Subject: 10-inch camera quadcopter for our field teams

Hello,

We fly small loads and look at sites from the air, and we repair our own aircraft. We need a four-rotor drone that a pilot flies through a nose camera, on 10-inch (254 mm) propellers. Plan for 2,000 a year. It is a middle-priced working tool: crashes are normal, and a broken arm must be replaceable in the field with hand tools, from as few kinds of spares as possible.

Take-off mass is 5 kg at most, and payload up to 3.5 kg. The payload goes in our own carrier, strapped underneath, which also stands on the ground. Without battery, propellers and video aerials, which we fit ourselves, the aircraft should weigh no more than 1.2 kg and go into a case 420 mm square and 70 mm deep inside.

Our batteries are six-cell lithium packs, 22.2 V nominal and 25.2 V full, with XT60 plugs. They are up to 60 mm wide and are strapped on top. Our propellers have 5 mm bores, our two video aerials screw onto SMA sockets, and we stock 19 mm wide micro cameras with M2 side threads. The pilot must be able to set the camera by hand anywhere from level to 35 degrees up. We also want satellite positioning on board. If the radio link is lost, the motors must stop.

We fly in dry weather up to 35 °C, from dusty ground.

You are a small drone builder with your own circuit boards. We know that you assemble by hand and that only small, simple tooling pays at this volume, so please design for that.

Regards,
Field operations

---

**What the brief comes down to**

At 5 kg each rotor carries 5 × 9.81 / 4 = 12.3 N in a hover. For climbing and control I want about three times that, so I design for 38 N a rotor at its peak, 3.1 times its share of the weight. The worst frame load in flight is 38 N upward at one motor. The other demands are cheap repair, a shallow case, and room for a 60 mm wide battery that stands up into the propeller plane.

**1. Rotor positions: a wide, symmetrical X**

The motors stand at (±164, ±154) mm, 450 mm apart on the diagonal. The discs clear each other by 328 − 254 = 74 mm across and 308 − 254 = 54 mm along. They come within 164 − 127 = 37 mm of the centreline, which leaves a 60 mm battery 7 mm a side.

The alternative spreads the front arms further, to take the propellers out of the picture. It needs two kinds of arm. I keep one arm for all four corners, two of them turned over. The price is that a level lens sees propeller tips beyond about 36 degrees to each side.

**2. Arms that come off singly**

A frame cut in one piece has fewer screws, but one crack scraps it. Folding arms add play where the frame is most loaded, and the case doesn't need them. So four separate arms lie between a bottom and a middle plate. Each has two M3 screws of its own. The roots of each pair meet on the centreline, 0.2 mm apart, round a shared centre bolt, so a blow cannot swivel one without pushing on the other.

**3. Arm section and sheet**

The arm is 7.5 mm thick and tapers from 25 to 13 mm wide.
- Stress at the root: 38 N × 146 mm × 6 / (25.2 × 7.5²) = 23 MPa.
- Deflection, with a mean width of 19 mm, 150 mm free and 50 GPa: 38 × 150³ / (3 × 50,000 × 668) = 1.3 mm.

In flight stiffness decides, not strength. What blow an arm bears in a crash isn't worked out, and needs drop tests before release. Aluminium is stiff enough but weighs about 1.8 times as much. Phenolic laminate at 8 GPa would bend about 8 mm. The stock is therefore 3K twill carbon epoxy with all plies at 0/90 and the fibres along the arm. The "phenolic laminate" grade in the parts list serves only to prove cutting programs and fits; nothing that flies is cut from it.

**4. Motors against propellers**

I estimate that a 10-inch propeller takes 0.016 N m per newton of thrust.

| | Thrust | Torque needed | Motor gives |
|---|---|---|---|
| Hover at 5 kg | 12.3 N | 0.20 N m | 0.42 N m rated (40 A) |
| Peak | 38 N | 0.61 N m | 0.61 N m (58 A) |

A bought 3115 outrunner of 900 rpm a volt should do this without gears and turns 20,000 rpm unloaded at 22.2 V. There is no torque in reserve at the peak, so the 38 N has to be measured with the customer's propeller; a shortfall calls for a stronger motor. Its 5 mm shaft takes the customer's propellers, and its four M3 holes lie on a 19 mm circle.

**5. Battery current**

I expect about 39 A from the battery in a hover, against the 60 A that an XT60 bears for long. Four motors at rated torque take about 128 A, which the plug bears for seconds only. All four at their peak would take about 128 × (58 / 40)^1.5 = 223 A, more than the 180 A that plug and leads bear even for seconds, so the flight controller holds the sum to 180 A, and after a few seconds to the 60 A that they bear for long. One rotor can then give its 38 N, but all four together only about 130 N, 2.7 times the weight, and for long about 130 × (60 / 180)^(2/3) = 63 N, 1.3 times the weight. There is no main fuse, because a blown one would drop the aircraft.

**6. A low board stack that sheds its heat**

The speed controller lies lowest, a finned aluminium heat sink is screwed onto it, and the flight controller stands above. With two 1.2 milliohm transistors conducting in each bridge, 1.8 hot, the loss at 40 A is 4 × 2 × 40² × 0.0018 = 23 W, before switching losses, which I still have to work out. I estimate a rise of 40 K.

Both boards sit on soft grommets for the gyroscope's sake. A nut tightened straight onto rubber would crush it by an unknown amount, so each nut seats on a metal sleeve, and each bearing lip is squeezed 0.15 mm. The stack screws end 2.5 mm under the deck, which settles the 22 mm bay.

**7. Deck and battery**

The deck stands on eight posts. Its 2 mm rubber pad is higher than the 1.65 mm screw heads, so the battery rests on rubber. Straps go round the deck through the open sides. Its routed edges could cut them, so they must be rounded or guarded there; that isn't in the model yet.

**8. A camera that tilts by friction**

Two upright plates stand in slots of the bottom plate and pockets of the deck. A soft insert in each is squeezed against the camera by an M2 screw, which is both pivot and clamp. A notched quadrant would hold harder but allow only steps. The case's rear corner swings at √(8² + 9.5²) = 12.4 mm, and the axis is 13.35 mm above the plate.

**9. Aerials on a soft tail**

A moulded polyurethane mount slides over the rear posts and gives in a crash. Soft plastic cannot hold a tightened nut, so each video socket is clamped metal to metal through a bush and a steel strap. The strap's D holes keep the sockets from turning.

**10. Leads**

Motor leads run along the arms under tape and are soldered at the speed controller's edge, outside the flight controller's outline. Connectors for 58 A would add mass and twelve more contacts. The battery leads are tied to an ear of the middle plate, so a pull on the plug does not reach the boards.

**11. Payload strap**

A strap merely laid round the bottom plate could slip, or be cut on a routed edge, and drop the load. So the carrier's strap runs through two closed slots in the plate, in the gap between the front and rear arms, under the middle of the lift. A polyurethane guard pressed into each slot covers its edges and leaves 21 × 3 mm for a 20 mm strap. Webbing 1 mm thick also lies free between the guards and a wide carrier.

With all four rotors at their peak the full payload pulls with 3.5 / 5 × 4 × 38 = 106 N, or 53 N on each side of a strap that hangs straight down. Round a carrier wider than the 46 mm between the slots the strap slants, so it pulls harder, at 20 degrees with 53 / sin 20° = 155 N, and the carrier sags. I take the 41 mm of plate between the slots as a bar resting on the inner arm screws, 70 mm apart.
- Stress: 106 × 70 / 4 × 6 / (41 × 2.5²) = 43 MPa, where the carbon laminate bears several hundred.
- Deflection: 106 × 70³ / (48 × 50,000 × 53) = 0.3 mm.
- A slanting strap also bears on the 3.5 mm of plate outside each slot, 23 mm long and built in at its ends: roughly 155 × 23 / 8 × 6 / (3.5 × 2.5²) = 122 MPa, still within what the carbon bears.

**Making**
- Plates and arms: drilled and routed from flat sheet in one set-up each. Square slots get corner holes, because a round cutter leaves a radius.
- Posts, sleeves and bushes: turned from bar.
- Heat sink: sawn from an extrusion, then milled, drilled and tapped.
- Tail mount, camera inserts and strap guards: small polyurethane moulds.
- Battery pad and gap pads: die-cut.
- Aerial strap: laser-cut and bent once.
- Speed and flight controllers: our own glass epoxy boards, reflow-soldered.
- Bought: motors, camera, radios, satellite module, plug, grommets, press nuts and screws.

**Assembly**
1. Press ten nuts into the middle plate and drive the stack screws.
2. Press the strap guards into the bottom plate and stand the inner screws in it; lay on the arms and middle plate; fit the posts and clamp screws.
3. Fit the motors, capacitor, video transmitter and receiver.
4. Fit the speed controller with its heat sink; solder the motor leads; tie the battery leads; tape the motor leads to the arms.
5. Fit the flight controller, sleeves, nuts and looms.
6. Fit the camera group and tail mount, then the deck with the satellite module, then the pad.

To change an arm, take off its motor, cut the tape, remove two screws, slacken the centre bolt and draw the arm out. The boards stay in.

**Check against the brief**

| Target | Verdict |
|---|---|
| 5 kg take-off | To be tested: about 130 N from all four rotors for seconds, and 63 N for long, is an estimate, and short of the three times the weight that I wanted. That would take a plug and leads for about 223 A; whether the customer would change from XT60 is open |
| 3.5 kg payload | To be tested, lift as above; only about 0.45 kg is left for battery, propellers and video aerials, so flights will be short. The customer must tell us the flight time needed and the mass of the packs |
| Carrier underneath | Met for a carrier that a 20 mm strap can go round: the plate holds the full payload's 106 N by two guarded slots, at 43 MPa between them and roughly 122 MPa outside them if the strap slants. How steadily one strap keeps the customer's carrier, also when the aircraft lands on it, and how far a carrier wider than 46 mm sags, is to be tested |
| 1.2 kg bare | To be weighed: 0.95 kg budgeted, nearer 1.04 kg by my count |
| Case 420 × 420 × 70 mm | Met: about 377 × 367 × 61 mm |
| 60 mm battery | Width met: 74 mm between discs. The deck's edges must still be rounded or guarded for the straps |
| XT60, 5 mm bore, SMA, 19 mm camera | Met: XT60 plug, 5 mm motor shafts, two SMA sockets, a 19 mm camera held by M2 screws |
| Camera 0 to 35 degrees | Met: free from −21 to 62; holding friction to be tested |
| Arm change in the field | Met: six screws out and one slackened, with a 2 mm hex key and a knife, then fresh tape; a new motor needs soldering |
| Few spares | Met: one arm fits every corner |
| Satellite positioning | Met: module on the nose |
| Stop on lost link | To be tested |
| 35 °C | To be tested: about 75 °C at the heat sink at rated current, switching losses not counted |
| Dry, dusty ground | To be tested: boards and motors are open |
| Small, simple tooling | Three small moulds, one with a slide, an extrusion die and two cutting dies; not costed |
| Middle price | Not costed: parts, tooling and hand assembly at 2,000 a year must be priced before release |

design.py (build123d, millimetres) builds the pieces and their assembly, and ends with product, the parts list, where each made piece names the folder of its shop programs. Its other words: bodies: what moves as one, the first standing still; joins: how the copies of a body hold; joints: a tree, each at 0 in the pose drawn; holds_by: the pair that keeps a setting, or hand, or load; cables: drawn only; order: each copy with the way it comes from, and how far; show: about six seconds of the product at work; in_place: wound, tied or threaded where it sits; yearly: how many are made in a year; spec: the ratings, loads, sizes and flows of such a product; drives: what moves each axis; tools: tool points with their payload; balances: it walks, flies, swims or balances. Part 1 of 2:

FILE: design.py
"""The nose points to -y, the aircraft's left side to +x, and the origin lies on the floor under the middle of the four rotor axes.
An outline is a list of corners (x, y, radius)."""
from math import cos, dist, radians, sin, tan

from build123d import *


# ---- Sheet of the arms and plates: its fibres run along each piece's x and y, so along the arm
CARBON_SHEET = "3K twill carbon fibre epoxy laminate, all plies carbon at 0/90, 50 GPa or more"
LAMINATE = "phenolic laminate"

# ---- Layout and heights
MOTOR_X, MOTOR_Y = 164, 154
ARM_ANGLE = 36.5  # from the x axis
QUADRANTS = [(1, -1), (-1, -1), (-1, 1), (1, 1)]  # front left, front right, rear right, rear left
PLATE_T, ARM_T, PAD_T = 2.5, 7.5, 2
BUTTON_D, BUTTON_H = 5.7, 1.65  # ISO 7380 M3 head; the aircraft stands on these
SHORT_STANDOFF = 22
LONG_STANDOFF = ARM_T + PLATE_T + SHORT_STANDOFF
Z_BOTTOM = BUTTON_H
Z_ARM = Z_BOTTOM + PLATE_T
Z_MIDDLE = Z_ARM + ARM_T
Z_BAY = Z_MIDDLE + PLATE_T
Z_DECK = Z_BAY + SHORT_STANDOFF
Z_PAD = Z_DECK + PLATE_T


def pair(x, y):
    return [(x, y), (-x, y)]


def four(x, y):
    return [(sx * x, sy * y) for sx, sy in QUADRANTS]


def other_side(corners):
    return [(-x, y, r) for x, y, r in reversed(corners)]


def other_end(corners):
    return [(x, -y, r) for x, y, r in reversed(corners)]


def symmetric(half):
    return half + [corner for corner in other_side(half) if corner[0]]


def both_sides(*windows):
    return [side for window in windows for side in (window, other_side(window))]


def oblong(x, y, width, length, r):
    return [(x + sx * width / 2, y + sy * length / 2, r) for sx, sy in ((1, -1), (1, 1), (-1, 1), (-1, -1))]


def on_arm(x, y):
    """A place of the rear left quarter, as seen from its motor axis along the arm."""
    c, s = cos(radians(ARM_ANGLE)), sin(radians(ARM_ANGLE))
    return (x - MOTOR_X) * c + (y - MOTOR_Y) * s, (y - MOTOR_Y) * c - (x - MOTOR_X) * s


# ---- Holes of the frame
M3, M2 = 3, 2
M3_CLEAR, M2_CLEAR = 3.2, 2.2
WASHER_T, WASHER_D = 0.5, {M3_CLEAR: 7, M2_CLEAR: 5}  # DIN 137 wave washers as tightened
CORNER_R = 1.1  # inside corners left by the cutter
INNER_BOLT, OUTER_BOLT = (28, 35), (30.5, 63)
CENTRE_BOLT_Y = 37
CENTRE_BOLTS = [(0, CENTRE_BOLT_Y), (0, -CENTRE_BOLT_Y)]
NOSE_POSTS, TAIL_POSTS = pair(21.3, -115.5), pair(16.5, 161)
STACK_PITCH = 30.5  # the standard square of flight stacks
STACK_HOLES = four(STACK_PITCH / 2, STACK_PITCH / 2)
STACK_ACCESS_D = 6.5
PRESS_NUT_HOLE, PRESS_NUT_D, PRESS_NUT_H, PRESS_NUT_SHANK = 4.2, 5.56, 1.5, 1.53  # the KF2-M3 broaching nut for laminates, and its drilled hole
PRESS_NUT_KNURL_D, PRESS_NUT_TEETH = 4.68, 18  # its teeth cut their own splines into the hole, and keep it from turning
PRESS_NUT_PILOT_D, PRESS_NUT_PILOT_L, PRESS_NUT_CHAMFER = 4.1, 0.4, 0.3
PRESS_NUTS = four(*OUTER_BOLT) + CENTRE_BOLTS + STACK_HOLES
DECK_SCREWS = NOSE_POSTS + four(*INNER_BOLT) + TAIL_POSTS

# ---- Arm: +x runs outward along it from the motor axis
SHANK_ROOT, SHANK_NECK = (-146, 12.6), (-22, 6.5)  # place and half width
MOTOR_PCD = 19  # the standard face of 3115 motors: four M3 set as a cross, 19 between opposite holes through the axis
MOTOR_HOLES = [(MOTOR_PCD / 2 * cos(radians(a)), MOTOR_PCD / 2 * sin(radians(a))) for a in range(45, 360, 90)]
SHAFT_OPENING = 8
ARM_TIP = [(-16, -8.5, 6), (-11, -12.5, 3), (-6, -12.5, 2), (-2.5, -9.5, 2), (1.5, -12.8, 2), (9, -11, 3), (13.5, -4.5, 3), (30, -2.5, 1),
           (24.5, 4.5, 2), (5, 12.8, 3), (1, 12.3, 2), (-2.5, 9.5, 2), (-6, 12.5, 2), (-11, 12.5, 3), (-16, 8.5, 6)]
ROOT_GAP = 0.1  # each root stops this short of the centreline
NOTCH_R = 1.7  # two roots close round each centre bolt, so that it clamps through solid laminate
ROOT_NOTCH = [(x, CENTRE_BOLT_Y + way * (NOTCH_R + 0.1), r) for x, way, r in ((ROOT_GAP, 1, 0), (2, 1, NOTCH_R), (2, -1, NOTCH_R), (ROOT_GAP, -1, 0))]
ROOT_FLANK = [(29, 22.5, 2), (42, 39, 6)]
ARM_ROOT = [(36, 73, 3), (28, 70.5, 3), (14, 57, 4), (9, 48, 3), (ROOT_GAP, 48, 1), *ROOT_NOTCH, (ROOT_GAP, 27, 1), (20, 21, 2)]
ARM_OUTLINE = ([(SHANK_ROOT[0], -SHANK_ROOT[1], 20), (SHANK_NECK[0], -SHANK_NECK[1], 10)] + ARM_TIP + [(*SHANK_NECK, 10), (*SHANK_ROOT, 3)]
               + [(*on_arm(x, y), r) for x, y, r in ARM_ROOT + ROOT_FLANK])

# ---- Camera plates and inserts: x runs aft and y up, from the tilt axis
CAMERA_Y, CAMERA_Z, CAMERA_TILT = -126, 17.5, 10  # the case's rear edge swings 0.9 clear of the bottom plate
CAMERA_TRAVEL = (-21, 62)  # from level, until its lens meets the bottom plate and the deck; it flies at 0 to 35
CAMERA_W, CAMERA_FRONT, CAMERA_BACK = 19, 6, 8  # the standard micro camera, with M2 side threads
LENS_D, LENS_NECK_D, LENS_REACH, LENS_HEAD = 14, 12, 19, 6
CHEEK_X, CHEEK_T = 14, 3  # inner face and thickness
CHEEK_FOOT, CHEEK_TOP = Z_ARM - CAMERA_Z, Z_DECK - CAMERA_Z
TAB_L, TAB_PLAY, TOP_TAB_H, FOOT_TAB_H = 8, 0.3, 1.4, 2.3
RELIEF_D, RELIEF_INSET = 2, 0.65  # the cutter dips into each square inside corner
FOOT_TABS, TOP_TAB = (-6, 12), 6
CHEEK_HOOK, CHEEK_CHIN, CHEEK_REAR = -17, -15.3, 20  # the nose hooks down in front of the bottom plate
CHEEK_NOSE = [(-6, CHEEK_TOP, 1), (-7.5, 15, 2), (-18.5, 10.5, 3), (-27, -5.5, 2), (-23, CHEEK_CHIN, 2), (CHEEK_HOOK, CHEEK_CHIN, 0.5)]
CHEEK_WINDOW = [(-10, 9.5, CORNER_R), (-15.5, 7, CORNER_R), (-22, -5, CORNER_R), (-19.5, -8, CORNER_R)]
INSERT_KEY = [(-7.5, 0, 1.5), (-4.5, -6, 1.5), (7, -5, 1.5), (7, 5, 1.5), (-4.5, 6, 1.5)]
INSERT_LIP, INSERT_LIP_T, INSERT_BOSS_D, INSERT_CUP_D, INSERT_FLOOR, DRAFT = 1.2, 1.5, 9.5, 6.5, 1.5, 1
INSERT_PRESS, INSERT_SQUEEZE = 0.2, 0.25  # a side in the plate, and against the camera
INSERT_REACH = CHEEK_X - CAMERA_W / 2


def tab(middle, edge, height):
    """A tab on the level edge of an anticlockwise outline."""
    way = -1 if height > 0 else 1
    a, b = middle - way * TAB_L / 2, middle + way * TAB_L / 2
    return [(a, edge, 0), (a, edge + height, 0), (b, edge + height, 0), (b, edge, 0)]


CHEEK_OUTLINE = (CHEEK_NOSE + [(CHEEK_HOOK, CHEEK_FOOT, 0)] + [c for at in FOOT_TABS for c in tab(at, CHEEK_FOOT, -FOOT_TAB_H)]
                 + [(CHEEK_REAR, CHEEK_FOOT, 1), (CHEEK_REAR - 5, 1, 10), (CHEEK_REAR - 2, CHEEK_TOP, 1)] + tab(TOP_TAB, CHEEK_TOP, TOP_TAB_H))
CHEEK_RELIEFS = [(at + side * (TAB_L / 2 + RELIEF_INSET), edge + way * RELIEF_INSET)
                 for at, edge, way in [(TOP_TAB, CHEEK_TOP, 1)] + [(at, CHEEK_FOOT, -1) for at in FOOT_TABS] for side in (1, -1)] + [(CHEEK_HOOK + RELIEF_INSET, CHEEK_FOOT - RELIEF_INSET)]


def tab_slots(*tabs, more=0, r=0):
    return [oblong(x, y, CHEEK_T + TAB_PLAY + 2 * more, TAB_L + TAB_PLAY + 2 * more, r) for at in tabs for x, y in pair(CHEEK_X + CHEEK_T / 2, CAMERA_Y + at)]


def reliefs(slots):
    """Centres of the holes that free the corners of square slots."""
    inset, holes = RELIEF_INSET, []
    for slot in slots:
        mx, my = (sum(corner[k] for corner in slot) / 4 for k in (0, 1))
        holes += [(x + (inset if x < mx else -inset), y + (inset if y < my else -inset)) for x, y, _ in slot]
    return holes


# ---- Units in the body
VTX_Y, VTX_SIZE, VTX_H, VTX_FOOT, VTX_PITCH = 113, 30, 10, 2, 20
VTX_HOLES = [(x, VTX_Y + y) for x, y in four(VTX_PITCH / 2, VTX_PITCH / 2)]
VTX_PORT_X = 6
RECEIVER_AT, RECEIVER_SIZE = (0, 149), (13, 18, 5)
CAPACITOR_X, CAPACITOR_Y, CAPACITOR_D, CAPACITOR_L, CAPACITOR_PITCH = -4, 75.5, 16, 25, 7.5  # on the side away from the battery leads
LEG_D, LEG_L, CAPACITOR_LEAD_D = 0.8, 4, 1.8  # its legs are cropped and go on as 20 AWG silicone leads, which let the stack move
SHRINK_L, SHRINK_WALL = 7, 0.4  # a heat-shrink sleeve over each joint
BEEPER_AT, BEEPER_D, BEEPER_H = (18.5, -54), 9, 6
GPS_Y, GPS_W, GPS_L, GPS_TRAY_H, GPS_COVER_H, GPS_RIM = -104.5, 23.5, 23, 4, 6, 0.8
TIE_W, TIE_T, TIE_HEAD = 2.5, 1, (3.6, 4.7, 5)
GPS_TIES = (GPS_Y + 8, GPS_Y - 2)
TIE_SLOT = (2.6, 4)
GPS_LEAD_AT = (5.5, GPS_Y + 3)  # in the left nose window, between the ties
BATTERY_LEAD_D = 4.4  # 12 AWG
LEAD_TIE_AT = (18.2, 73)  # the battery leads are tied to an ear of the middle plate, which takes their pull
EAR_NECK, EAR_HEAD, EAR_R = 2.5, 3, 1.6

# ---- Plates
WAIST = [(ROOT_FLANK[0][0], way * ROOT_FLANK[0][1], 6) for way in (-1, 1)]
WING = [(*ROOT_FLANK[1][:2], 2), (38, 72, 3)]
BOTTOM_OUTLINE = symmetric([(5, -143, 2), (7.5, -141, 2), (10.5, -142.5, 2), (18, -142.5, 5), (25, -134, 8), (28.3, -112, 2), (21.3, -103, 4), (21.3, -79, 4)]
                           + other_end(WING) + WAIST + WING + [(26, 76, 3), (25, 90, 3), (21.5, 95, 3), (21.5, 135, 4), (24.5, 143, 2), (20, 172, 3), (12, 178, 3)])
PAYLOAD_SLOTS, PAYLOAD_SLOT, PAYLOAD_SLOT_R = pair(23, 0), (5, 23), 2  # for the carrier's strap, which crosses between the front and rear arms
GUARD_WALL, GUARD_RIM, GUARD_RIM_T, GUARD_RIM_R = 1, 1.5, 1.2, 1  # the guards in these slots leave 3 x 21 for the strap
GUARD_LIP, GUARD_LIP_R = 0.5, 0.4  # below the plate, and still 1.15 above the carrier
BOTTOM_WINDOWS = both_sides([(3, -101, 1.5), (10, -98, 1.5), (10, -86, 1.5), (3, -80, 1.5)], [(3, 80, 1.5), (10, 84, 1.5), (10, 93, 1.5), (3, 95, 1.5)]) + [
    oblong(0, VTX_Y, 11, 22, 3), *[oblong(x, y, *PAYLOAD_SLOT, PAYLOAD_SLOT_R) for x, y in PAYLOAD_SLOTS]] + [
    oblong(CAPACITOR_X + x, y, *TIE_SLOT, CORNER_R) for x, y in pair(CAPACITOR_D / 2 + TIE_SLOT[0] / 2 - 0.3, CAPACITOR_Y)]
BOTTOM_SLOTS = tab_slots(*FOOT_TABS)
BOTTOM_HOLES = {M3_CLEAR: NOSE_POSTS + TAIL_POSTS + four(*INNER_BOLT) + four(*OUTER_BOLT) + CENTRE_BOLTS, M2_CLEAR: VTX_HOLES, STACK_ACCESS_D: STACK_HOLES}

MIDDLE_END = WING + [(28, 72, 3), (13, 58, 4), (8, 48, 3)]
MIDDLE_SIDE = other_end(MIDDLE_END) + WAIST + MIDDLE_END
EAR_SIDE = [(BATTERY_LEAD_D, EAR_NECK, EAR_R), (BATTERY_LEAD_D + EAR_HEAD, EAR_NECK, 1), (BATTERY_LEAD_D + EAR_HEAD, EAR_NECK + EAR_HEAD, 1)]
EAR = [(LEAD_TIE_AT[0] + x, LEAD_TIE_AT[1] + y, r) for x, y, r in [(BATTERY_LEAD_D, -6, EAR_R), *symmetric(EAR_SIDE), (-BATTERY_LEAD_D, -14, 4)]]
MIDDLE_OUTLINE = MIDDLE_SIDE[:-2] + EAR + MIDDLE_SIDE[-1:] + other_side(MIDDLE_SIDE)
MIDDLE_HOLES = {M3_CLEAR: four(*INNER_BOLT), PRESS_NUT_HOLE: PRESS_NUTS}

DECK_END = [(18.5, 170, 1), (9, 163.5, 1)]
DECK_OUTLINE = symmetric([(10, -128, 5), (12.5, -137, 1.5), (25.5, -132, 9), (29, -107.5, 1.5), (22.5, -101, 10), (21.3, -75, 30), (23, -51, 8), (32, -45, 2),
                          (34, -30, 2), (22.7, -17, 4), (22.7, 17, 4), (34, 31, 2), (32, 49, 2), (22.7, 54, 3), (21.7, 82, 3), (19.7, 85, 3), (19.5, 136, 4),
                          (24.8, 143, 2)] + DECK_END + [(7, 150.5, 2), (0, 147.5, 3)])
CROSS_Y = -8.5
CROSS_END = [(0, 9), (11.5, 30.5), (-11.5, 30.5)]
CROSS_SIDE = [(4.2, 0), (14, -16), (14, 16)]
WINDOW_CORNERS = [[(4, -58.5), (4, -74.5), (9.5, -73), (11, -64.5)], [(x, CROSS_Y + y) for x, y in CROSS_SIDE],
                  [(10.5, 47.5), (11, 77), (5.5, 82), (5.5, 64), (3, 58.5)], [(10.7, 95.5), (11, 141), (4, 133), (4, 100)]]


def deck_windows(r):
    """The deck's and the pad's openings, with corners of radius r."""
    ends = [[(x, CROSS_Y + way * y, r) for x, y in CROSS_END] for way in (1, -1)]
    return ends + both_sides(*[[(x, y, r) for x, y in window] for window in WINDOW_CORNERS])


NOSE_WINDOW = [(x, y, CORNER_R) for x, y in ((2, -120.5), (6.5, -114.5), (9, -104), (8.5, -94), (2, -96))]
DECK_WINDOWS = (deck_windows(CORNER_R) + both_sides(NOSE_WINDOW)
                + [oblong(x, y, *TIE_SLOT, CORNER_R) for at in GPS_TIES for x, y in pair(GPS_W / 2 + TIE_SLOT[0] / 2 - 0.6, at)])
DECK_POCKETS, DECK_POCKET_DEPTH = tab_slots(TOP_TAB), TOP_TAB_H + 0.2
POCKET_LEAD_IN = 0.5  # draws the camera plates together against their inserts as the deck goes on
POCKET_THROATS = tab_slots(TOP_TAB, r=POCKET_LEAD_IN)
DECK_HOLES = {M3_CLEAR: DECK_SCREWS}
PAD_OUTLINE = symmetric([(0, -82.5, 2), (21.2, -74, 1), (22.5, -52, 30), (22.5, 54, 30), (21.5, 82, 3), (19.5, 85, 3), (19.3, 139, 2), (10.5, 146.5, 3), (3.5, 139.5, 3)])
PAD_WINDOWS = deck_windows(0.6)

# ---- Standoffs
STANDOFF_D, STANDOFF_CHAMFER = 6, 0.3
STANDOFF_THREAD, STANDOFF_CORE, M3_CORE = 9, 11.5, 2.5
STANDOFF_KNURL = (1, 6)  # from the top: a band to hold it by while its screws are driven; it is smooth where leads pass

# ---- Tail mount: z from the bottom plate's top face
TAIL_END, TAIL_WALL = 189, 1.8
TAIL_OUTLINE = symmetric([(16.5, TAIL_END, 3), (22.3, 157, 4), (11.5, 155.5, 3), (10.5, 163, 2), (8.5, 166, 2), (7, 169.5, 2)])
TAIL_ROOM = symmetric([(18.1, 171.3, 1), (15.5, TAIL_END - TAIL_WALL, 2)])
TAIL_DOOR = symmetric([(8, 160, 1), (9.5, 166.5, 1), (18.7, 166.5, 1), (17.6, 174, 1)])
TAIL_BORE, TAIL_GAP, TAIL_ROOF_T = 6.1, 0.3, 3
TAIL_DRAFT, BOSS_DRAFT = 0.6, 5
RAMP_Y, RAMP_ANGLE = 172, 55
AERIAL_LEAN, AERIAL_SPLAY = 15, 10
SMA_AT, BOSS_AT, BOSS_W = (12, 181.5, 40 - Z_ARM), (0, 182.6, 45.7 - Z_ARM), 12
SMA_D, SMA_PITCH, SMA_HOLE, SMA_AF, SMA_NUT_H, SMA_L = 6.35, 25.4 / 36, 6.5, 8, 1.6, 13  # SMA bulkhead socket, 1/4-36
SMA_FLAT, SMA_HOLE_FLAT = 5.9, 6  # across the flat of its thread, and of the standard D hole
SMA_COLLAR, SMA_CRIMP_D, SMA_CRIMP_L = 2, 3.2, 6
# One steel strap under the roof keys both sockets. Each nut clamps collar, strap and bush metal to metal, and the roof lies between
STRAP_T, STRAP_BEND_R, STRAP_W, STRAP_WAIST, STRAP_END = 1, 1, 10, 7, 4.3
STRAP_BEND_X = SMA_AT[0] / cos(radians(AERIAL_SPLAY)) - (TAIL_ROOF_T + STRAP_BEND_R + STRAP_T) * tan(radians(AERIAL_SPLAY))  # from a socket to the bend
STRAP_SIDE = [(-STRAP_BEND_X, STRAP_WAIST / 2, 0), (3 - STRAP_BEND_X, STRAP_WAIST / 2, 2), (-STRAP_W / 2, STRAP_W / 2, 2), (STRAP_END, STRAP_W / 2, STRAP_END)]
STRAP_WING = other_end(STRAP_SIDE) + STRAP_SIDE
ROOF_SQUEEZE = 0.2
AERIAL_BUSH = {"d": 7.3, "bore": 6.4, "length": TAIL_ROOF_T - ROOF_SQUEEZE, "flange_d": 10, "flange_t": 0.6}
BOSS_ROOM = oblong(0, 181.9, 7.6, 9.6, 1)
DIPOLE_Z = 14.5
DIPOLE_HALF, DIPOLE_SAG, DIPOLE_WIRE_D, DIPOLE_HUB_D, DIPOLE_HUB_L, DIPOLE_CAP_D, DIPOLE_CAP_L = 141, 5, 1.6, 4.4, 42, 3.4, 14
DIPOLE_STEM_D, DIPOLE_STEM_L = 3.6, 11
SADDLE_X, SADDLE_W, SADDLE_FLOOR, SADDLE_LIP = 10.5, 5, 0.5, 1.5  # the dipole's hub is tied into two round seats
DIPOLE_TIE_X, DIPOLE_TIE_SLOT = 5.5, (3, 1.4)
DIPOLE_WALL_Y = TAIL_END - (DIPOLE_Z - Z_ARM) * tan(radians(TAIL_DRAFT))
DIPOLE_Y = DIPOLE_WALL_Y + SADDLE_FLOOR + DIPOLE_HUB_D / 2

# ---- Motor: z from its mounting face
BELL_D, SEAT_Z, SEAT_D, STUD_L, SHAFT_D = 36.4, 32, 18, 17.5, 5
RING_Z, RIM_Z, RING_T = 7.5, 25, 0.9
RIBS, RIB_PAIR_W, RIB_T, LUG_W = 10, 4, 0.8, 1.6
KNURL_PITCH = 1.5
BASE_D, BASE_T, BASE_ARM_W, TUBE_D, TUBE_TOP = 31, 5, 7, 13.5, 26.5
STATOR_D, STATOR_H, STATOR_Z, TEETH, TOOTH_W, YOKE_D, SHOE_T, SLOT_W = 31, 15, 8.5, 12, 2.6, 17, 1, 1.6
COIL_OVERHANG = 2.3
POLES, AIR_GAP, MAGNET_ARC = 14, 0.3, 21
BEARING_D, BEARING_W, BEARING_RACE = 11, 5, 6.9  # 685
BEARINGS_Z = (3, TUBE_TOP - BEARING_W)
SHIM_T = 0.5
PROP_NUT_H, PROP_NUT_AF, PROP_NUT_FLANGE = 7, 8, 10
PROP_NUT_Z = SEAT_Z + STUD_L - PROP_NUT_H  # run on until its nylon ring grips the stud
LEAD_D = 2.6  # 16 AWG
TAPE_W, TAPE_T, INNER_TAPE_X, OUTER_TAPE_X = 18, 0.25, -135, -34

# ---- Board stack
BOARD_T, BOARD_HOLE, BOARD_R = 1.6, 5, 3
GROMMET_D, GROMMET_BORE, GROMMET_LIP = 7, 4, 1.7
GROMMET_SQUEEZE = 0.15  # of each lip that bears, with the nuts seated on their sleeves
GROMMET_H = BOARD_T + 2 * GROMMET_LIP
SINK_L, SINK_BODY_L, SINK_H, SINK_RAIL_W, SINK_HOLE = 62, 51, 3.5, 7, 4.6  # the heat sink's two rails lie over the transistors and space the boards
SINK_LAND_X, SINK_RELIEF, SINK_WEB_T, SINK_R = 9.5, 0.6, 1.2, 0.4
SINK_FOOT_W, SINK_FOOT_H, SINK_NOTCH_R = 5, GROMMET_LIP, 3  # it is screwed to the speed controller by four feet, which set the gap pads' squeeze
FINS, FIN_PITCH, FIN_T, FIN_TOP = 7, 3, 1.1, 3.1
GAP_PAD_L, GAP_PAD_T, GAP_PAD_NOTCH = 48, 1, GROMMET_D + 0.7  # squeezed to 0.7 on the transistors
Z_STACK = Z_BAY + PRESS_NUT_H
Z_ESC = Z_STACK + GROMMET_LIP - GROMMET_SQUEEZE
Z_SINK = Z_ESC + BOARD_T + SINK_FOOT_H
Z_FC = Z_SINK + SINK_H + GROMMET_LIP - GROMMET_SQUEEZE
SLEEVE_CHAMFER = 0.15
STACK_SLEEVE = {"d": GROMMET_BORE, "bore": 3.1, "length": Z_FC + BOARD_T + GROMMET_LIP - GROMMET_SQUEEZE - Z_STACK, "flange_d": 6, "flange_t": 0.6}
Z_STACK_NUT = Z_STACK + STACK_SLEEVE["length"] + STACK_SLEEVE["flange_t"]
RAIL_IN, RAIL_OUT = (STACK_PITCH - SINK_RAIL_W) / 2, (STACK_PITCH + SINK_RAIL_W) / 2
WEB_TOP, FOOT_IN = SINK_RELIEF + SINK_WEB_T, RAIL_OUT - SINK_FOOT_W
SINK_SCREWS = four(RAIL_OUT - SINK_FOOT_W / 2, (SINK_L + SINK_BODY_L) / 4)
SINK_SIDE = [(SINK_LAND_X - 1, SINK_RELIEF), (SINK_LAND_X, 0), (FOOT_IN, 0), (FOOT_IN, -SINK_FOOT_H), (RAIL_OUT, -SINK_FOOT_H), (RAIL_OUT, SINK_H),
             (RAIL_IN, SINK_H), (RAIL_IN, WEB_TOP)]
FIN_CORNERS = [(((FINS - 1) / 2 - k) * FIN_PITCH + way * FIN_T / 2, z) for k in range(FINS) for way, z in ((1, WEB_TOP), (1, FIN_TOP), (-1, FIN_TOP), (-1, WEB_TOP))]
SINK_SECTION = [(x, z, SINK_R) for x, z in SINK_SIDE + FIN_CORNERS + [(-x, z) for x, z in reversed(SINK_SIDE)]]
SINK_NOTCHES = [oblong(0, way * SINK_L / 2, 2 * FOOT_IN, SINK_L - SINK_BODY_L, SINK_NOTCH_R) for way in (1, -1)]  # for the ribbon socket and the battery leads
GAP_PAD_END = [(RAIL_OUT, (STACK_PITCH - GAP_PAD_NOTCH) / 2, 0.5), ((STACK_PITCH - GAP_PAD_NOTCH) / 2, (STACK_PITCH - GAP_PAD_NOTCH) / 2, 2),
               ((STACK_PITCH - GAP_PAD_NOTCH) / 2, (STACK_PITCH + GAP_PAD_NOTCH) / 2, 2), (RAIL_OUT, (STACK_PITCH + GAP_PAD_NOTCH) / 2, 0.5),
               (RAIL_OUT, GAP_PAD_L / 2, 0.5), (SINK_LAND_X, GAP_PAD_L / 2, 0.5)]
GAP_PAD_OUTLINE = GAP_PAD_END + other_end(GAP_PAD_END)
ESC_W, ESC_L, ESC_TAB_W, TAB_END = 48, 63, 41, 44
ESC_OUTLINE = symmetric([(ESC_W / 2, -ESC_L / 2, BOARD_R), (ESC_W / 2, ESC_L / 2, 2), (ESC_TAB_W / 2, ESC_L / 2, 1), (ESC_TAB_W / 2, TAB_END, 1)])
PHASE_X, PHASE_PITCH = 21.3, 5.8
BATTERY_PAD_X, BATTERY_PAD_Y = 6.5, 37.5
CAPACITOR_PADS = [(-13.2, 41), (-18, 41)]  # plus and minus, on the far side of the red lead's pad, where no lead passes over them
PHASE_HOLE, BATTERY_HOLE, CAPACITOR_HOLE = 1.9, 3, 1.2
ESC_HOLES = {BOARD_HOLE: STACK_HOLES, M2_CLEAR: SINK_SCREWS, PHASE_HOLE: [pad for lane in range(3) for pad in four(PHASE_X, (lane + 0.5) * PHASE_PITCH)],
             BATTERY_HOLE: pair(BATTERY_PAD_X, BATTERY_PAD_Y), CAPACITOR_HOLE: CAPACITOR_PADS}
FC_W, FC_L = 40, 44
FC_OUTLINE = oblong(0, 0, FC_W, FC_L, BOARD_R)
SH_PITCH, SH_H, SH_BACK, SH_MOUTH, SH_WALL, SH_GRIP, SH_WIRE_D = 1, 2.9, 1.7, 2.6, 0.5, 1.8, 0.8  # JST SH
SH_INSET, SH_TIGHT = 3.4, 0.03
ESC_SOCKET = (-3.8, SH_INSET - ESC_L / 2, 0)  # x, y, turn; the mouth faces -y at no turn
# Only the two 5 V serial sockets take the same plug; the satellite module's faces the open side, where it is reached with the deck on
FC_SOCKETS = {"speed controller": (ESC_SOCKET[0], SH_INSET - FC_L / 2, 0), "gps": (FC_W / 2 - SH_INSET, -7.5, 90), "video": (4.5, FC_L / 2 - SH_INSET, 180),
              "receiver": (-5.5, FC_L / 2 - SH_INSET, 180), "beeper": (FC_W / 2 - SH_INSET, -0.3, 90), "camera": (6.5, SH_INSET - FC_L / 2, 0)}

# ---- Battery plug, XT60: z runs along it from the back of its sheath
PLUG_AT, PLUG_HEADING, PLUG_ROLL = (23.5, 96.5, 19.5), 10, 58
XT60_W, XT60_T, XT60_L, XT60_PITCH, XT60_PIN_D, XT60_SHEATH_L, XT60_SHEATH_W = 15.6, 8, 16, 7.2, 3.5, 10, 14
XT60_GRIP_PITCH = 1.6

# ---- Drives: 900 rpm a volt
RATED_AMPS, PEAK_AMPS, TORQUE_CONSTANT = 40, 58, 0.0106  # in the winding; N m an ampere
RATED_TORQUE, PEAK_TORQUE = (round(TORQUE_CONSTANT * amps, 2) for amps in (RATED_AMPS, PEAK_AMPS))
TOP_SPEED = 6 * 20000  # 20,000 rpm without load, in degrees a second
THRUST = 38  # N, one motor at its peak on a 254 propeller, estimated

UP = (Align.CENTER, Align.CENTER, Align.MIN)
DOWN = (Align.CENTER, Align.CENTER, Align.MAX)


def outline(corners, plane=Plane.XY):
    """A sketch through the corners, each rounded to its own radius."""
    area = sum(a[0] * b[1] - a[1] * b[0] for a, b in zip(corners, corners[1:] + corners[:1]))
    with BuildSketch(plane) as sketch:
        Polygon(*[(x, y) for x, y, _ in (corners if area > 0 else corners[::-1])], align=None)
        for radius in sorted({r for _, _, r in corners if r}):
            fillet([v for v in sketch.vertices() if any(r == radius and dist((x, y), (v.X, v.Y)) < 1e-4 for x, y, r in corners)], radius)
    return sketch.sketch


def turned(profile, plane=Plane.XZ):
    """The half section (radius, height) of a round piece."""
    return outline([(r, z, 0) for r, z in profile], plane)


def flat_piece(corners, thickness, windows=(), holes=None):
    with BuildPart() as piece:
        extrude(outline(corners), thickness)
        if windows:
            extrude([outline(window).face() for window in windows], thickness, mode=Mode.SUBTRACT)
        for d, places in (holes or {}).items():
            with Locations(*places):
                Hole(d / 2)
    return piece.part


# ======== Frame
def make_bottom_plate():
    return flat_piece(BOTTOM_OUTLINE, PLATE_T, BOTTOM_WINDOWS + BOTTOM_SLOTS, {**BOTTOM_HOLES, RELIEF_D: reliefs(BOTTOM_SLOTS)})


def make_strap_guard():
    """z from the bottom plate's top face. The carrier's strap bears on it and not on cut laminate."""
    def grown(by):
        return outline(oblong(0, 0, PAYLOAD_SLOT[0] + 2 * by, PAYLOAD_SLOT[1] + 2 * by, PAYLOAD_SLOT_R + by))
    with BuildPart() as guard:
        extrude(grown(INSERT_PRESS), -PLATE_T - GUARD_LIP)
        extrude(grown(GUARD_RIM), GUARD_RIM_T)
        extrude(grown(-GUARD_WALL), PLATE_T + GUARD_LIP, both=True, mode=Mode.SUBTRACT)
        fillet(guard.edges().group_by(Axis.Z)[-1], GUARD_RIM_R)
        fillet(guard.edges().group_by(Axis.Z)[0], GUARD_LIP_R)
    return guard.part


def make_middle_plate():
    return flat_piece(MIDDLE_OUTLINE, PLATE_T, holes=MIDDLE_HOLES)


def make_deck():
    with BuildPart() as deck:
        add(flat_piece(DECK_OUTLINE, PLATE_T, DECK_WINDOWS, DECK_HOLES))
        for pocket in DECK_POCKETS:  # for the camera plates' tabs
            extrude(outline(pocket), DECK_POCKET_DEPTH, mode=Mode.SUBTRACT)
        for throat, mouth in zip(POCKET_THROATS, tab_slots(TOP_TAB, more=POCKET_LEAD_IN, r=2 * POCKET_LEAD_IN)):
            loft([outline(mouth), outline(throat, Plane.XY.offset(POCKET_LEAD_IN))], ruled=True, mode=Mode.SUBTRACT)
        with Locations(*reliefs(DECK_POCKETS)):
            Cylinder(RELIEF_D / 2, DECK_POCKET_DEPTH, align=UP, mode=Mode.SUBTRACT)
    return deck.part


ARM_HOLES = {M3_CLEAR: MOTOR_HOLES + [on_arm(*INNER_BOLT), on_arm(*OUTER_BOLT)], SHAFT_OPENING: [(0, 0)]}


def make_arm():
    return flat_piece(ARM_OUTLINE, ARM_T, holes=ARM_HOLES)


def make_camera_plate():
    return flat_piece(CHEEK_OUTLINE, CHEEK_T, [CHEEK_WINDOW, INSERT_KEY], {RELIEF_D: CHEEK_RELIEFS})


def make_camera_insert():
    """z runs outward from the camera plate's inner face. The pivot screw and its wave washer squeeze its floor against the camera, which keeps the tilt."""
    with BuildPart() as insert:
        for margin, height in ((INSERT_PRESS, CHEEK_T), (INSERT_LIP, -INSERT_LIP_T)):  # the key that keeps it from turning, and its lip
            with BuildSketch():
                add(outline(INSERT_KEY))
                offset(amount=margin)
            extrude(amount=height)
        slope, boss = tan(radians(DRAFT)), INSERT_REACH + INSERT_SQUEEZE - INSERT_LIP_T
        with Locations((0, 0, -INSERT_LIP_T)):
            Cone(INSERT_BOSS_D / 2, INSERT_BOSS_D / 2 + slope * boss, boss, align=DOWN)
        cup = INSERT_REACH + CHEEK_T - INSERT_FLOOR
        with Locations((0, 0, CHEEK_T)):
            Cone(INSERT_CUP_D / 2, INSERT_CUP_D / 2 + slope * cup, cup, align=DOWN, mode=Mode.SUBTRACT)
        Hole(M2_CLEAR / 2)
    return insert.part


def make_battery_pad():
    return flat_piece(PAD_OUTLINE, PAD_T, PAD_WINDOWS)  # the fine grain of its face comes with the sheet


def standoff(length):
    with BuildPart() as post:
        Cylinder(STANDOFF_D / 2, length, align=UP)
        chamfer(post.edges().filter_by(GeomType.CIRCLE), STANDOFF_CHAMFER)
        with Locations(Plane.XY.offset(length), Plane.XY.reverse()):
            CounterBoreHole(M3_CORE / 2, M3 / 2, STANDOFF_THREAD, STANDOFF_CORE)
    return post.part


def make_short_standoff():
    return standoff(SHORT_STANDOFF)


def make_long_standoff():
    return standoff(LONG_STANDOFF)


def aerial_seat(at, side):
    """The face on which an aerial socket stands, leaning aft and out to its side."""
    return Plane(Location((side * at[0], at[1], at[2]), (-AERIAL_LEAN, side * AERIAL_SPLAY, 0)))


AERIAL_SEATS = [aerial_seat(SMA_AT, 1), aerial_seat(SMA_AT, -1), aerial_seat(BOSS_AT, 0)]
RAMP = Plane((0, RAMP_Y, Z_PAD - Z_ARM), x_dir=(1, 0, 0), z_dir=(0, -sin(radians(RAMP_ANGLE)), cos(radians(RAMP_ANGLE))))


def tail_room():
    """The hollow under the tail mount's roof, open below and toward the bay, with the aerial holes."""
    with BuildPart() as room:
        extrude(outline(TAIL_ROOM), BOSS_AT[2], taper=TAIL_DRAFT)
        for seat in AERIAL_SEATS[:2]:
            split(bisect_by=seat.offset(-TAIL_ROOF_T), keep=Keep.BOTTOM)
        with BuildPart():
            extrude(outline(BOSS_ROOM, Plane.XY.offset(LONG_STANDOFF - TAIL_ROOF_T)), BOSS_W, taper=TAIL_DRAFT)
            split(bisect_by=AERIAL_SEATS[2].offset(-TAIL_ROOF_T), keep=Keep.BOTTOM)
        split(bisect_by=RAMP.offset(-TAIL_ROOF_T), keep=Keep.BOTTOM)
        extrude(outline(TAIL_DOOR), LONG_STANDOFF - TAIL_ROOF_T, taper=TAIL_DRAFT)
        for seat, d in zip(AERIAL_SEATS, (AERIAL_BUSH["d"], AERIAL_BUSH["d"], SMA_HOLE)):  # each is cored upright, and oval to take the lean
            middle, lean = seat.offset(-TAIL_ROOF_T / 2).origin, Vector(seat.z_dir.X, seat.z_dir.Y)
            with BuildPart():
                with BuildSketch(Plane(middle - (0, 0, SMA_HOLE), x_dir=lean, z_dir=(0, 0, 1))):
                    SlotCenterToCenter(lean.length * TAIL_ROOF_T, d + 0.2)
                extrude(amount=2 * SMA_HOLE, taper=TAIL_DRAFT)
                split(bisect_by=seat, keep=Keep.BOTTOM)
    return room.part


def tail_body():
    top, big = Z_PAD - Z_ARM, 60
    with BuildPart() as body:
        extrude(outline(TAIL_OUTLINE), BOSS_AT[2] + 4, taper=TAIL_DRAFT)
        # the roof: a flat beside the deck, a ramp, a raised boss and a seat on each side of it
        rise = big * tan(radians(RAMP_ANGLE))
        extrude(turned([(RAMP_Y - big, top), (RAMP_Y, top), (RAMP_Y + big, top + rise), (RAMP_Y - big, top + rise)], Plane.YZ), big, both=True, mode=Mode.SUBTRACT)
        with Locations(aerial_seat(BOSS_AT, 0)):
            Box(big, big, big, align=UP, mode=Mode.SUBTRACT)
        for side in (1, -1):
            with BuildPart(mode=Mode.SUBTRACT):
                with Locations(aerial_seat(SMA_AT, side)):
                    Box(big, big, big, align=UP)
                split(bisect_by=Plane((side * BOSS_W / 2, 0, BOSS_AT[2]), z_dir=(side, 0, tan(radians(BOSS_DRAFT)))))
        # the step on which the deck's end lies
        (x1, y1, _), (x0, y0, _) = DECK_END
        step = symmetric([(big, y0 - big, 0), (big, y1 + TAIL_GAP, 0), (x1, y1 + TAIL_GAP, 0), (x0, y0 + TAIL_GAP, 0)])
        extrude(outline(step, Plane.XY.offset(LONG_STANDOFF)), big, mode=Mode.SUBTRACT)
    return body.part


def post_bores():
    with BuildPart() as bores:
        with Locations(*TAIL_POSTS):
            Cone(TAIL_BORE / 2 + LONG_STANDOFF * tan(radians(TAIL_DRAFT)), TAIL_BORE / 2, LONG_STANDOFF, align=UP)
    return bores.part


def make_tail_mount():
    z, r, lean = DIPOLE_Z - Z_ARM, DIPOLE_HUB_D / 2, 2
    root = Plane((0, DIPOLE_WALL_Y - TAIL_WALL / 2, z), x_dir=(1, 0, 0), z_dir=(0, 1, 0))
    with BuildPart() as mount:
        add(tail_body())
        with BuildPart():  # two saddles for the dipole's hub
            with BuildSketch(root):
                with Locations(*pair(SADDLE_X, 0)):
                    Rectangle(SADDLE_W, 2 * (r + SADDLE_LIP))
            extrude(amount=DIPOLE_Y - root.origin.Y - 0.3, taper=lean)
            with Locations(Plane((0, DIPOLE_Y, z), z_dir=(1, 0, 0))):
                Cylinder(r, DIPOLE_HUB_L, mode=Mode.SUBTRACT)
        add(tail_room(), mode=Mode.SUBTRACT)
        add(post_bores(), mode=Mode.SUBTRACT)
        with BuildSketch(root):  # ways for its stem and its two ties
            Circle(DIPOLE_STEM_D / 2 + 0.1)
            with Locations(*four(DIPOLE_TIE_X, r + DIPOLE_TIE_SLOT[1] / 2)):
                RectangleRounded(*DIPOLE_TIE_SLOT, 0.2)
        extrude(amount=TAIL_WALL, both=True, mode=Mode.SUBTRACT)
    return mount.part


def make_aerial_strap():
    """Its left wing lies on z = 0 round the socket's axis; the right one falls away with the roof."""
    hinge = Axis((-STRAP_BEND_X, 0, -STRAP_BEND_R), (0, -1, 0))
    with BuildPart() as strap:
        with BuildSketch():
            add(outline(STRAP_WING))
            with BuildSketch(mode=Mode.SUBTRACT):  # the D hole, with its flat aft
                Circle(SMA_HOLE / 2)
                split(bisect_by=Plane.ZX.offset(SMA_HOLE_FLAT - SMA_HOLE / 2), keep=Keep.BOTTOM)
        extrude(amount=STRAP_T)
        revolve(strap.faces().sort_by(Axis.X)[0], hinge, AERIAL_SPLAY)
        mirror(about=Plane(hinge.position, z_dir=Vector(1, 0, 0).rotate(Axis((0, 0, 0), hinge.direction), AERIAL_SPLAY)))
    return strap.part


def flanged_sleeve(d, bore, length, flange_d, flange_t):
    """Stands on z = 0, with its flange on top."""
    with BuildPart() as sleeve:
        revolve(turned([(bore / 2, 0), (d / 2 - SLEEVE_CHAMFER, 0), (d / 2, 2 * SLEEVE_CHAMFER), (d / 2, length), (flange_d / 2, length),
                        (flange_d / 2, length + flange_t), (bore / 2, length + flange_t)]))
    return sleeve.part


def make_aerial_bush():
    return flanged_sleeve(**AERIAL_BUSH)


# ======== Boards
def make_speed_controller():
    return flat_piece(ESC_OUTLINE, BOARD_T, holes=ESC_HOLES)


def make_flight_controller():
    return flat_piece(FC_OUTLINE, BOARD_T, holes={BOARD_HOLE: STACK_HOLES})


def make_heat_sink():
    with BuildPart() as sink:
        extrude(outline(SINK_SECTION, Plane.XZ), SINK_L / 2, both=True)
        Box(ESC_W, SINK_BODY_L, SINK_FOOT_H, align=DOWN, mode=Mode.SUBTRACT)  # of its two legs only the feet are left
        for notch in SINK_NOTCHES:
            extrude(outline(notch), SINK_H, both=True, mode=Mode.SUBTRACT)
        with Locations(*STACK_HOLES):
            Hole(SINK_HOLE / 2)
        with Locations(*SINK_SCREWS):
            Hole(M2 / 2)
    return sink.part


def make_stack_sleeve():
    return flanged_sleeve(**STACK_SLEEVE)


def make_gap_pad():
    return flat_piece(GAP_PAD_OUTLINE, GAP_PAD_T)


# ======== Motor, bought as one unit
def make_motor_base():
    with BuildPart() as base:
        with BuildSketch():
            with PolarLocations(0, 2, 45, 180):
                SlotOverall(BASE_D, BASE_ARM_W)
            Circle(YOKE_D / 2)
        extrude(amount=BASE_T)
        Cylinder(TUBE_D / 2 + 1, STATOR_Z, align=UP)  # the stator's shoulder
        Cylinder(TUBE_D / 2, TUBE_TOP, align=UP)
        Hole(BEARING_D / 2 - 1)
        Cylinder(BEARING_D / 2, BEARINGS_Z[0] + BEARING_W, align=UP, mode=Mode.SUBTRACT)
        with Locations((0, 0, TUBE_TOP)):
            Hole(BEARING_D / 2, BEARING_W)
        with Locations(*MOTOR_HOLES):
            Cylinder(M3 / 2, BASE_T, align=UP, mode=Mode.SUBTRACT)
    return base.part


def make_stator_core():
    with BuildPart() as core:
        with BuildSketch(Plane.XY.offset(STATOR_Z)):
            Circle(STATOR_D / 2)
            Circle(STATOR_D / 2 - SHOE_T, mode=Mode.SUBTRACT)
            with PolarLocations(STATOR_D / 2, TEETH, 180 / TEETH):
                Rectangle(4 * SHOE_T, SLOT_W, mode=Mode.SUBTRACT)
            with PolarLocations(0, TEETH // 2, 0, 180):
                Rectangle(STATOR_D - SHOE_T, TOOTH_W)
            Circle(YOKE_D / 2)
            Circle(TUBE_D / 2, mode=Mode.SUBTRACT)
        extrude(amount=STATOR_H)
    return core.part


def make_stator_winding():
    inner, outer = YOKE_D / 2 + 0.2, STATOR_D / 2 - SHOE_T - 0.2
    with BuildPart() as winding:
        revolve(outline(oblong((inner + outer) / 2, STATOR_Z + STATOR_H / 2, outer - inner, STATOR_H + 2 * COIL_OVERHANG, 1.8), Plane.XZ))
        with Locations((0, 0, STATOR_Z - 1)):  # the coils are linked below the core
            with PolarLocations((inner + outer) / 2, TEETH, 180 / TEETH):
                Box(outer - inner + 1, 0.5, 2 * STATOR_H, align=UP, mode=Mode.SUBTRACT)
        with Locations((0, 0, STATOR_Z)):
            with PolarLocations((inner + outer) / 2, TEETH):
                Box(outer - inner + 1, TOOTH_W, STATOR_H, align=UP, mode=Mode.SUBTRACT)
    return winding.part


def ring(outer_d, inner_d, height, z=0):
    with BuildPart() as piece:
        with BuildSketch(Plane.XY.offset(z)):
            Circle(outer_d / 2)
            Circle(inner_d / 2, mode=Mode.SUBTRACT)
        extrude(amount=height)
    return piece.part


def make_bearing_outer_ring():
    return ring(BEARING_D, BEARING_RACE + 0.2, BEARING_W)


def make_bearing_inner_ring():
    return ring(BEARING_RACE, SHAFT_D, BEARING_W)


def make_shaft_washer():
    return ring(BEARING_RACE, M3_CLEAR, SHIM_T)


def make_end_play_shim():
    return ring(BEARING_RACE, SHAFT_D, SHIM_T)


def make_flux_ring():
    return ring(BELL_D, BELL_D - 2 * RING_T, RIM_Z - RING_Z, RING_Z)


def make_magnet():
    inner, outer = STATOR_D / 2 + AIR_GAP, BELL_D / 2 - RING_T
    with BuildPart() as magnet:
        revolve(outline(oblong((inner + outer) / 2, STATOR_Z + STATOR_H / 2, outer - inner, STATOR_H, 0), Plane.XZ), revolution_arc=MAGNET_ARC)
    return magnet.part

def make_bell_top():
    r, hub, hub_z = BELL_D / 2, SEAT_D / 2, TUBE_TOP + SHIM_T
    rib = [(hub - 1, SEAT_Z - 0.2), (r - 1, SEAT_Z - 2.6), (r - 0.5, RIM_Z + 1.5), (r - 2.4, RIM_Z + 1.5), (hub - 1, hub_z + 1.2)]
    lug = [(r - 2.2, RIM_Z + 1.2), (r - 0.3, RIM_Z + 1.2), (r - 0.3, RIM_Z + 2.4), (r - 1.2, RIM_Z + 3.4), (r - 2.2, RIM_Z + 3.4)]  # where a rib meets the rim
    with BuildPart() as top:
        revolve(turned([(SHAFT_D / 2, hub_z), (BEARING_RACE / 2, hub_z), (hub, hub_z + 1), (hub, SEAT_Z - 0.2), (hub - 0.2, SEAT_Z), (SHAFT_D / 2, SEAT_Z)]))
        with Locations((0, 0, SEAT_Z)):  # the knurl that grips the propeller
            lines = int(SEAT_D / KNURL_PITCH) - 1
            with GridLocations(KNURL_PITCH, 0, lines, 1):
                Box(0.4, SEAT_D + 1, 0.3, mode=Mode.SUBTRACT)
            with GridLocations(0, KNURL_PITCH, 1, lines):
                Box(SEAT_D + 1, 0.4, 0.3, mode=Mode.SUBTRACT)
        revolve(turned([(r - 2.4, RIM_Z - 0.5), (r - RING_T, RIM_Z - 0.5), (r - RING_T, RIM_Z), (r, RIM_Z), (r, RIM_Z + 1.4), (r - 1, RIM_Z + 2.6), (r - 2.4, RIM_Z + 2.6)]))
        with BuildPart(mode=Mode.PRIVATE) as spoke:
            for side in (1, -1):
                for section, width in ((rib, RIB_T), (lug, LUG_W)):
                    extrude(turned(section, Plane.XZ.offset(side * (RIB_PAIR_W - RIB_T) / 2)), width / 2, both=True)
        with PolarLocations(0, RIBS):
            add(spoke.part)
    return top.part


def make_motor_shaft():
    with BuildPart() as shaft:
        with Locations((0, 0, BEARINGS_Z[0])):
            Cylinder(SHAFT_D / 2, SEAT_Z + STUD_L - BEARINGS_Z[0], align=UP)
            chamfer(shaft.edges().filter_by(GeomType.CIRCLE), 0.4)
            Cylinder(M3 / 2, 7, align=UP, mode=Mode.SUBTRACT)
        with Locations((0, 0, SEAT_Z + STUD_L)):
            Hole(M3_CORE / 2, SEAT_Z + STUD_L)
    return shaft.part


# ======== Fasteners
def button_screw(length):
    """ISO 7380 M3."""
    with BuildPart() as screw:
        with BuildSketch(Plane.XZ):
            with BuildLine():
                Polyline((1.3, BUTTON_H), (0, BUTTON_H), (0, -length), (M3 / 2 - 0.35, -length), (M3 / 2, 0.35 - length), (M3 / 2, 0), (BUTTON_D / 2, 0), (BUTTON_D / 2, 0.25))
                RadiusArc((BUTTON_D / 2, 0.25), (1.3, BUTTON_H), -3)
            make_face()
        revolve()
        with BuildSketch(Plane.XY.offset(BUTTON_H)):
            RegularPolygon(1, 6, major_radius=False)
        extrude(amount=-1.1, mode=Mode.SUBTRACT)
    return screw.part


def make_screw_m3x6():
    return button_screw(6)


def make_screw_m3x8():
    return button_screw(8)


def make_screw_m3x12():
    return button_screw(12)


def make_screw_m3x14():
    return button_screw(14)


def make_screw_m3x20():
    return button_screw(20)


def make_screw_m3x22():
    return button_screw(22)


def make_washer_m3():
    return ring(WASHER_D[M3_CLEAR], M3_CLEAR, WASHER_T)


def make_washer_m2():
    return ring(WASHER_D[M2_CLEAR], M2_CLEAR, WASHER_T)


def make_screw_m2x6():
    """ISO 7045."""
    with BuildPart() as screw:
        Cylinder(2, 1.6, align=UP)
        fillet(screw.edges().group_by(Axis.Z)[-1], 0.8)
        Cylinder(M2 / 2, 6, align=DOWN)
        chamfer(screw.edges().group_by(Axis.Z)[0], 0.25)
        with Locations((0, 0, 1.6)):
            with PolarLocations(0, 2, 0, 180):
                Box(2, 0.5, 1, align=DOWN, mode=Mode.SUBTRACT)
    return screw.part


def make_press_nut():
    """z from the face that bears on the plate."""
    tip, root = PRESS_NUT_KNURL_D / 2, PRESS_NUT_HOLE / 2
    with BuildPart() as nut:
        with BuildSketch():  # the straight knurl
            Polygon(*[Vector(root if k % 2 else tip, 0).rotate(Axis.Z, 180 * k / PRESS_NUT_TEETH) for k in range(2 * PRESS_NUT_TEETH)], align=None)
        extrude(amount=PRESS_NUT_PILOT_L - PRESS_NUT_SHANK)
        Cylinder(PRESS_NUT_PILOT_D / 2, PRESS_NUT_SHANK, align=DOWN)
        chamfer(nut.edges().group_by(Axis.Z)[0], PRESS_NUT_CHAMFER)
        Cylinder(PRESS_NUT_D / 2, PRESS_NUT_H, align=UP)
        Hole(M3 / 2)
    return nut.part


def hex_nut(d, af, height, collar=0, flange_d=0):
    """A nut; collar: the crown that holds a nylon insert."""
    with BuildPart() as nut:
        with BuildSketch():
            RegularPolygon(af / 2, 6, major_radius=False)
        extrude(amount=height)
        corner = af / 2 / cos(radians(30))
        revolve(turned([(0, 0), (af / 2, 0), (corner + 0.1, 0.35), (corner + 0.1, height - 0.35), (af / 2, height), (0, height)]), mode=Mode.INTERSECT)
        if collar:
            Cylinder(0.47 * af, height + collar, align=UP)
            fillet(nut.edges().group_by(Axis.Z)[-1], 0.5)
        if flange_d:
            revolve(turned([(0, 0), (flange_d / 2, 0), (flange_d / 2, 0.8), (af / 2 - 0.5, 1.6), (0, 1.6)]))
        Hole(d / 2)
    return nut.part


def make_stack_nut():
    return hex_nut(M3, 5.5, 2.4, collar=1.6)  # ISO 10511


def make_propeller_nut():
    with BuildPart() as nut:
        add(hex_nut(SHAFT_D, PROP_NUT_AF, PROP_NUT_H - 2, collar=2, flange_d=PROP_NUT_FLANGE))
        with Locations((0, 0, PROP_NUT_H)):
            Hole(SHAFT_D / 2 + 0.5, 0.4)  # the crown is rolled over its nylon ring
    return nut.part


def make_aerial_nut():
    return hex_nut(SMA_D, SMA_AF, SMA_NUT_H)


def make_grommet():
    with BuildPart() as grommet:
        Cylinder(GROMMET_D / 2, GROMMET_H, align=UP)
        chamfer(grommet.edges().filter_by(GeomType.CIRCLE), 0.5)
        add(ring(GROMMET_D + 1, BOARD_HOLE, BOARD_T, GROMMET_LIP), mode=Mode.SUBTRACT)
        Hole(GROMMET_BORE / 2)
    return grommet.part


def cable_tie(width, low, high, top_r, head_z):
    """A tie drawn round a unit and the plate under it, with its head toward -x."""
    def loop(more):
        x = width / 2 + more
        return outline([(x, low - more, more), (x, high + more, top_r + more), (-x, high + more, top_r + more), (-x, low - more, more)], Plane.XZ)
    with BuildPart() as tie:
        extrude(loop(TIE_T), TIE_W / 2, both=True)
        with Locations((-(width + TIE_HEAD[0]) / 2, 0, head_z)):
            Box(*TIE_HEAD)
        extrude(loop(0), TIE_HEAD[1], both=True, mode=Mode.SUBTRACT)
    return tie.part


def make_gps_tie():
    height = GPS_TRAY_H + GPS_COVER_H
    return cable_tie(GPS_W, -PLATE_T, height, 1, height - 3)


def make_capacitor_tie():
    return cable_tie(CAPACITOR_D, -PLATE_T, CAPACITOR_D, CAPACITOR_D / 2 - 0.1, CAPACITOR_D / 3)


def make_lead_tie():
    return cable_tie(2 * BATTERY_LEAD_D, -PLATE_T, BATTERY_LEAD_D, BATTERY_LEAD_D / 2, TIE_HEAD[2] / 2 + 0.2)


def make_dipole_tie():
    return cable_tie(DIPOLE_HUB_D, -SADDLE_FLOOR - TAIL_WALL, DIPOLE_HUB_D, DIPOLE_HUB_D / 2 - 0.1, TIE_HEAD[2] / 2)


def tape(middle):
    """Two turns round an arm and its three leads; z from the arm's top face."""
    def section(x, more):
        half = SHANK_NECK[1] + (SHANK_ROOT[1] - SHANK_NECK[1]) * (x - SHANK_NECK[0]) / (SHANK_ROOT[0] - SHANK_NECK[0])
        side = [(half + more, -ARM_T - more, 0), (half + more, more, 0), (2.2 * LEAD_D + more, 0.1 + more, 0), (1.55 * LEAD_D + more, LEAD_D + 0.15 + more, 1 + more)]
        return outline(symmetric(side), Plane.YZ.offset(x))
    with BuildPart() as wrap:
        for more, mode in ((TAPE_T, Mode.ADD), (0, Mode.SUBTRACT)):
            loft([section(middle + way * TAPE_W / 2, more) for way in (-1, 1)], ruled=True, mode=mode)
    return wrap.part


def make_inner_tape():
    return tape(INNER_TAPE_X)


def make_outer_tape():
    return tape(OUTER_TAPE_X)


# ======== Bought units
def make_camera():
    """Looks along -y from its tilt axis."""
    with BuildPart() as camera:
        with Locations((0, (CAMERA_BACK - CAMERA_FRONT) / 2)):
            Box(CAMERA_W, CAMERA_FRONT + CAMERA_BACK, CAMERA_W)
        fillet(camera.edges().filter_by(Axis.Y), 2)
        chamfer(camera.faces().sort_by(Axis.Y)[0].edges(), 1)
        with Locations(Plane.XZ):
            Cylinder(LENS_D / 2 + 0.5, CAMERA_FRONT + 3, align=UP)  # lens holder and lock ring
            Cylinder(LENS_NECK_D / 2, LENS_REACH, align=UP)
        head = LENS_REACH - LENS_HEAD
        revolve(turned([(0, -head), (LENS_D / 2, -head), (LENS_D / 2, 0.6 - LENS_REACH), (LENS_D / 2 - 0.6, -LENS_REACH), (0, -LENS_REACH)], Plane.XY), Axis.Y)
        with Locations(Plane.XZ.offset(LENS_REACH)):
            CounterBoreHole(LENS_D / 2 - 2.5, LENS_D / 2 - 1.2, 0.5, 1.5)  # the bezel, and the glass's seat
        with Locations(Plane.YZ.offset(CAMERA_W / 2), Plane.ZY.offset(CAMERA_W / 2)):
            Hole(M2 / 2, 5)
    return camera.part


def make_camera_lens():
    r = LENS_D / 2 - 2.5
    with BuildPart() as lens:
        with BuildSketch():
            with BuildLine():
                Polyline((0, -LENS_REACH), (0, 1.5 - LENS_REACH), (r, 1.5 - LENS_REACH), (r, 1 - LENS_REACH))
                TangentArc((0, -LENS_REACH), (r, 1 - LENS_REACH), tangent=(1, 0))
            make_face()
        revolve(axis=Axis.Y)
    return lens.part


def make_gps_tray():
    with BuildPart() as tray:
        extrude(outline(oblong(0, 0, GPS_W, GPS_L, 3)), GPS_TRAY_H)
        chamfer(tray.edges().group_by(Axis.Z)[-1], 0.4)  # the seam
        extrude(outline(oblong(0, 0, GPS_W, GPS_L + 2 * GPS_RIM, 3)), GPS_TRAY_H / 2)
        with Locations((0, -GPS_L / 2, GPS_TRAY_H)):
            Box(5, 1.2, 2, align=DOWN, mode=Mode.SUBTRACT)  # the cover's catch
    return tray.part


def make_gps_cover():
    with BuildPart() as cover:
        extrude(outline(oblong(0, 0, GPS_W, GPS_L, 3)), GPS_COVER_H)
        fillet(cover.edges().group_by(Axis.Z)[-1], 1)
        extrude(outline(oblong(0, 0, GPS_W - 5, GPS_L - 4, 1), Plane.XY.offset(GPS_COVER_H)), -0.2, mode=Mode.SUBTRACT)  # the label's recess
    return cover.part


def make_beeper():
    with BuildPart() as beeper:
        Cylinder(BEEPER_D / 2, BEEPER_H, align=UP)
        fillet(beeper.edges().group_by(Axis.Z)[-1], 0.5)
        with Locations((0, 0, BEEPER_H)):
            Hole(1, 1.5)
    return beeper.part


def plug_nose(ways, tight=0):
    """The keyed part of a JST SH plug that lies in its socket, whose mouth faces -y."""
    width, height = ways * SH_PITCH + 0.6 + tight, SH_H - 2 * SH_WALL + tight
    with BuildPart() as nose:
        with Locations((0, -SH_MOUTH, SH_H / 2)):
            Box(width, SH_MOUTH + SH_BACK - 1, height, align=(Align.CENTER, Align.MIN, Align.CENTER))
            with Locations((0, 0, -height / 2)):
                Box(width + 0.8, SH_MOUTH + SH_BACK - 1, 0.7, align=(Align.CENTER, Align.MIN, Align.MIN))
    return nose.part


def socket(ways):
    with BuildPart() as housing:
        with Locations((0, (SH_BACK - SH_MOUTH) / 2)):
            Box((ways + 2) * SH_PITCH, SH_BACK + SH_MOUTH, SH_H, align=UP)
        add(plug_nose(ways), mode=Mode.SUBTRACT)
    return housing.part


def plug(ways):
    with BuildPart() as housing:
        add(plug_nose(ways, SH_TIGHT))
        with Locations((0, -SH_MOUTH - SH_GRIP / 2, SH_H / 2)):
            Box((ways + 2) * SH_PITCH, SH_GRIP, SH_H - 0.4)
    return housing.part


def make_socket_8():
    return socket(8)


def make_socket_6():
    return socket(6)


def make_socket_4():
    return socket(4)


def make_socket_3():
    return socket(3)


def make_socket_2():
    return socket(2)


def make_plug_8():
    return plug(8)


def make_plug_6():
    return plug(6)


def make_plug_4():
    return plug(4)


def make_plug_3():
    return plug(3)
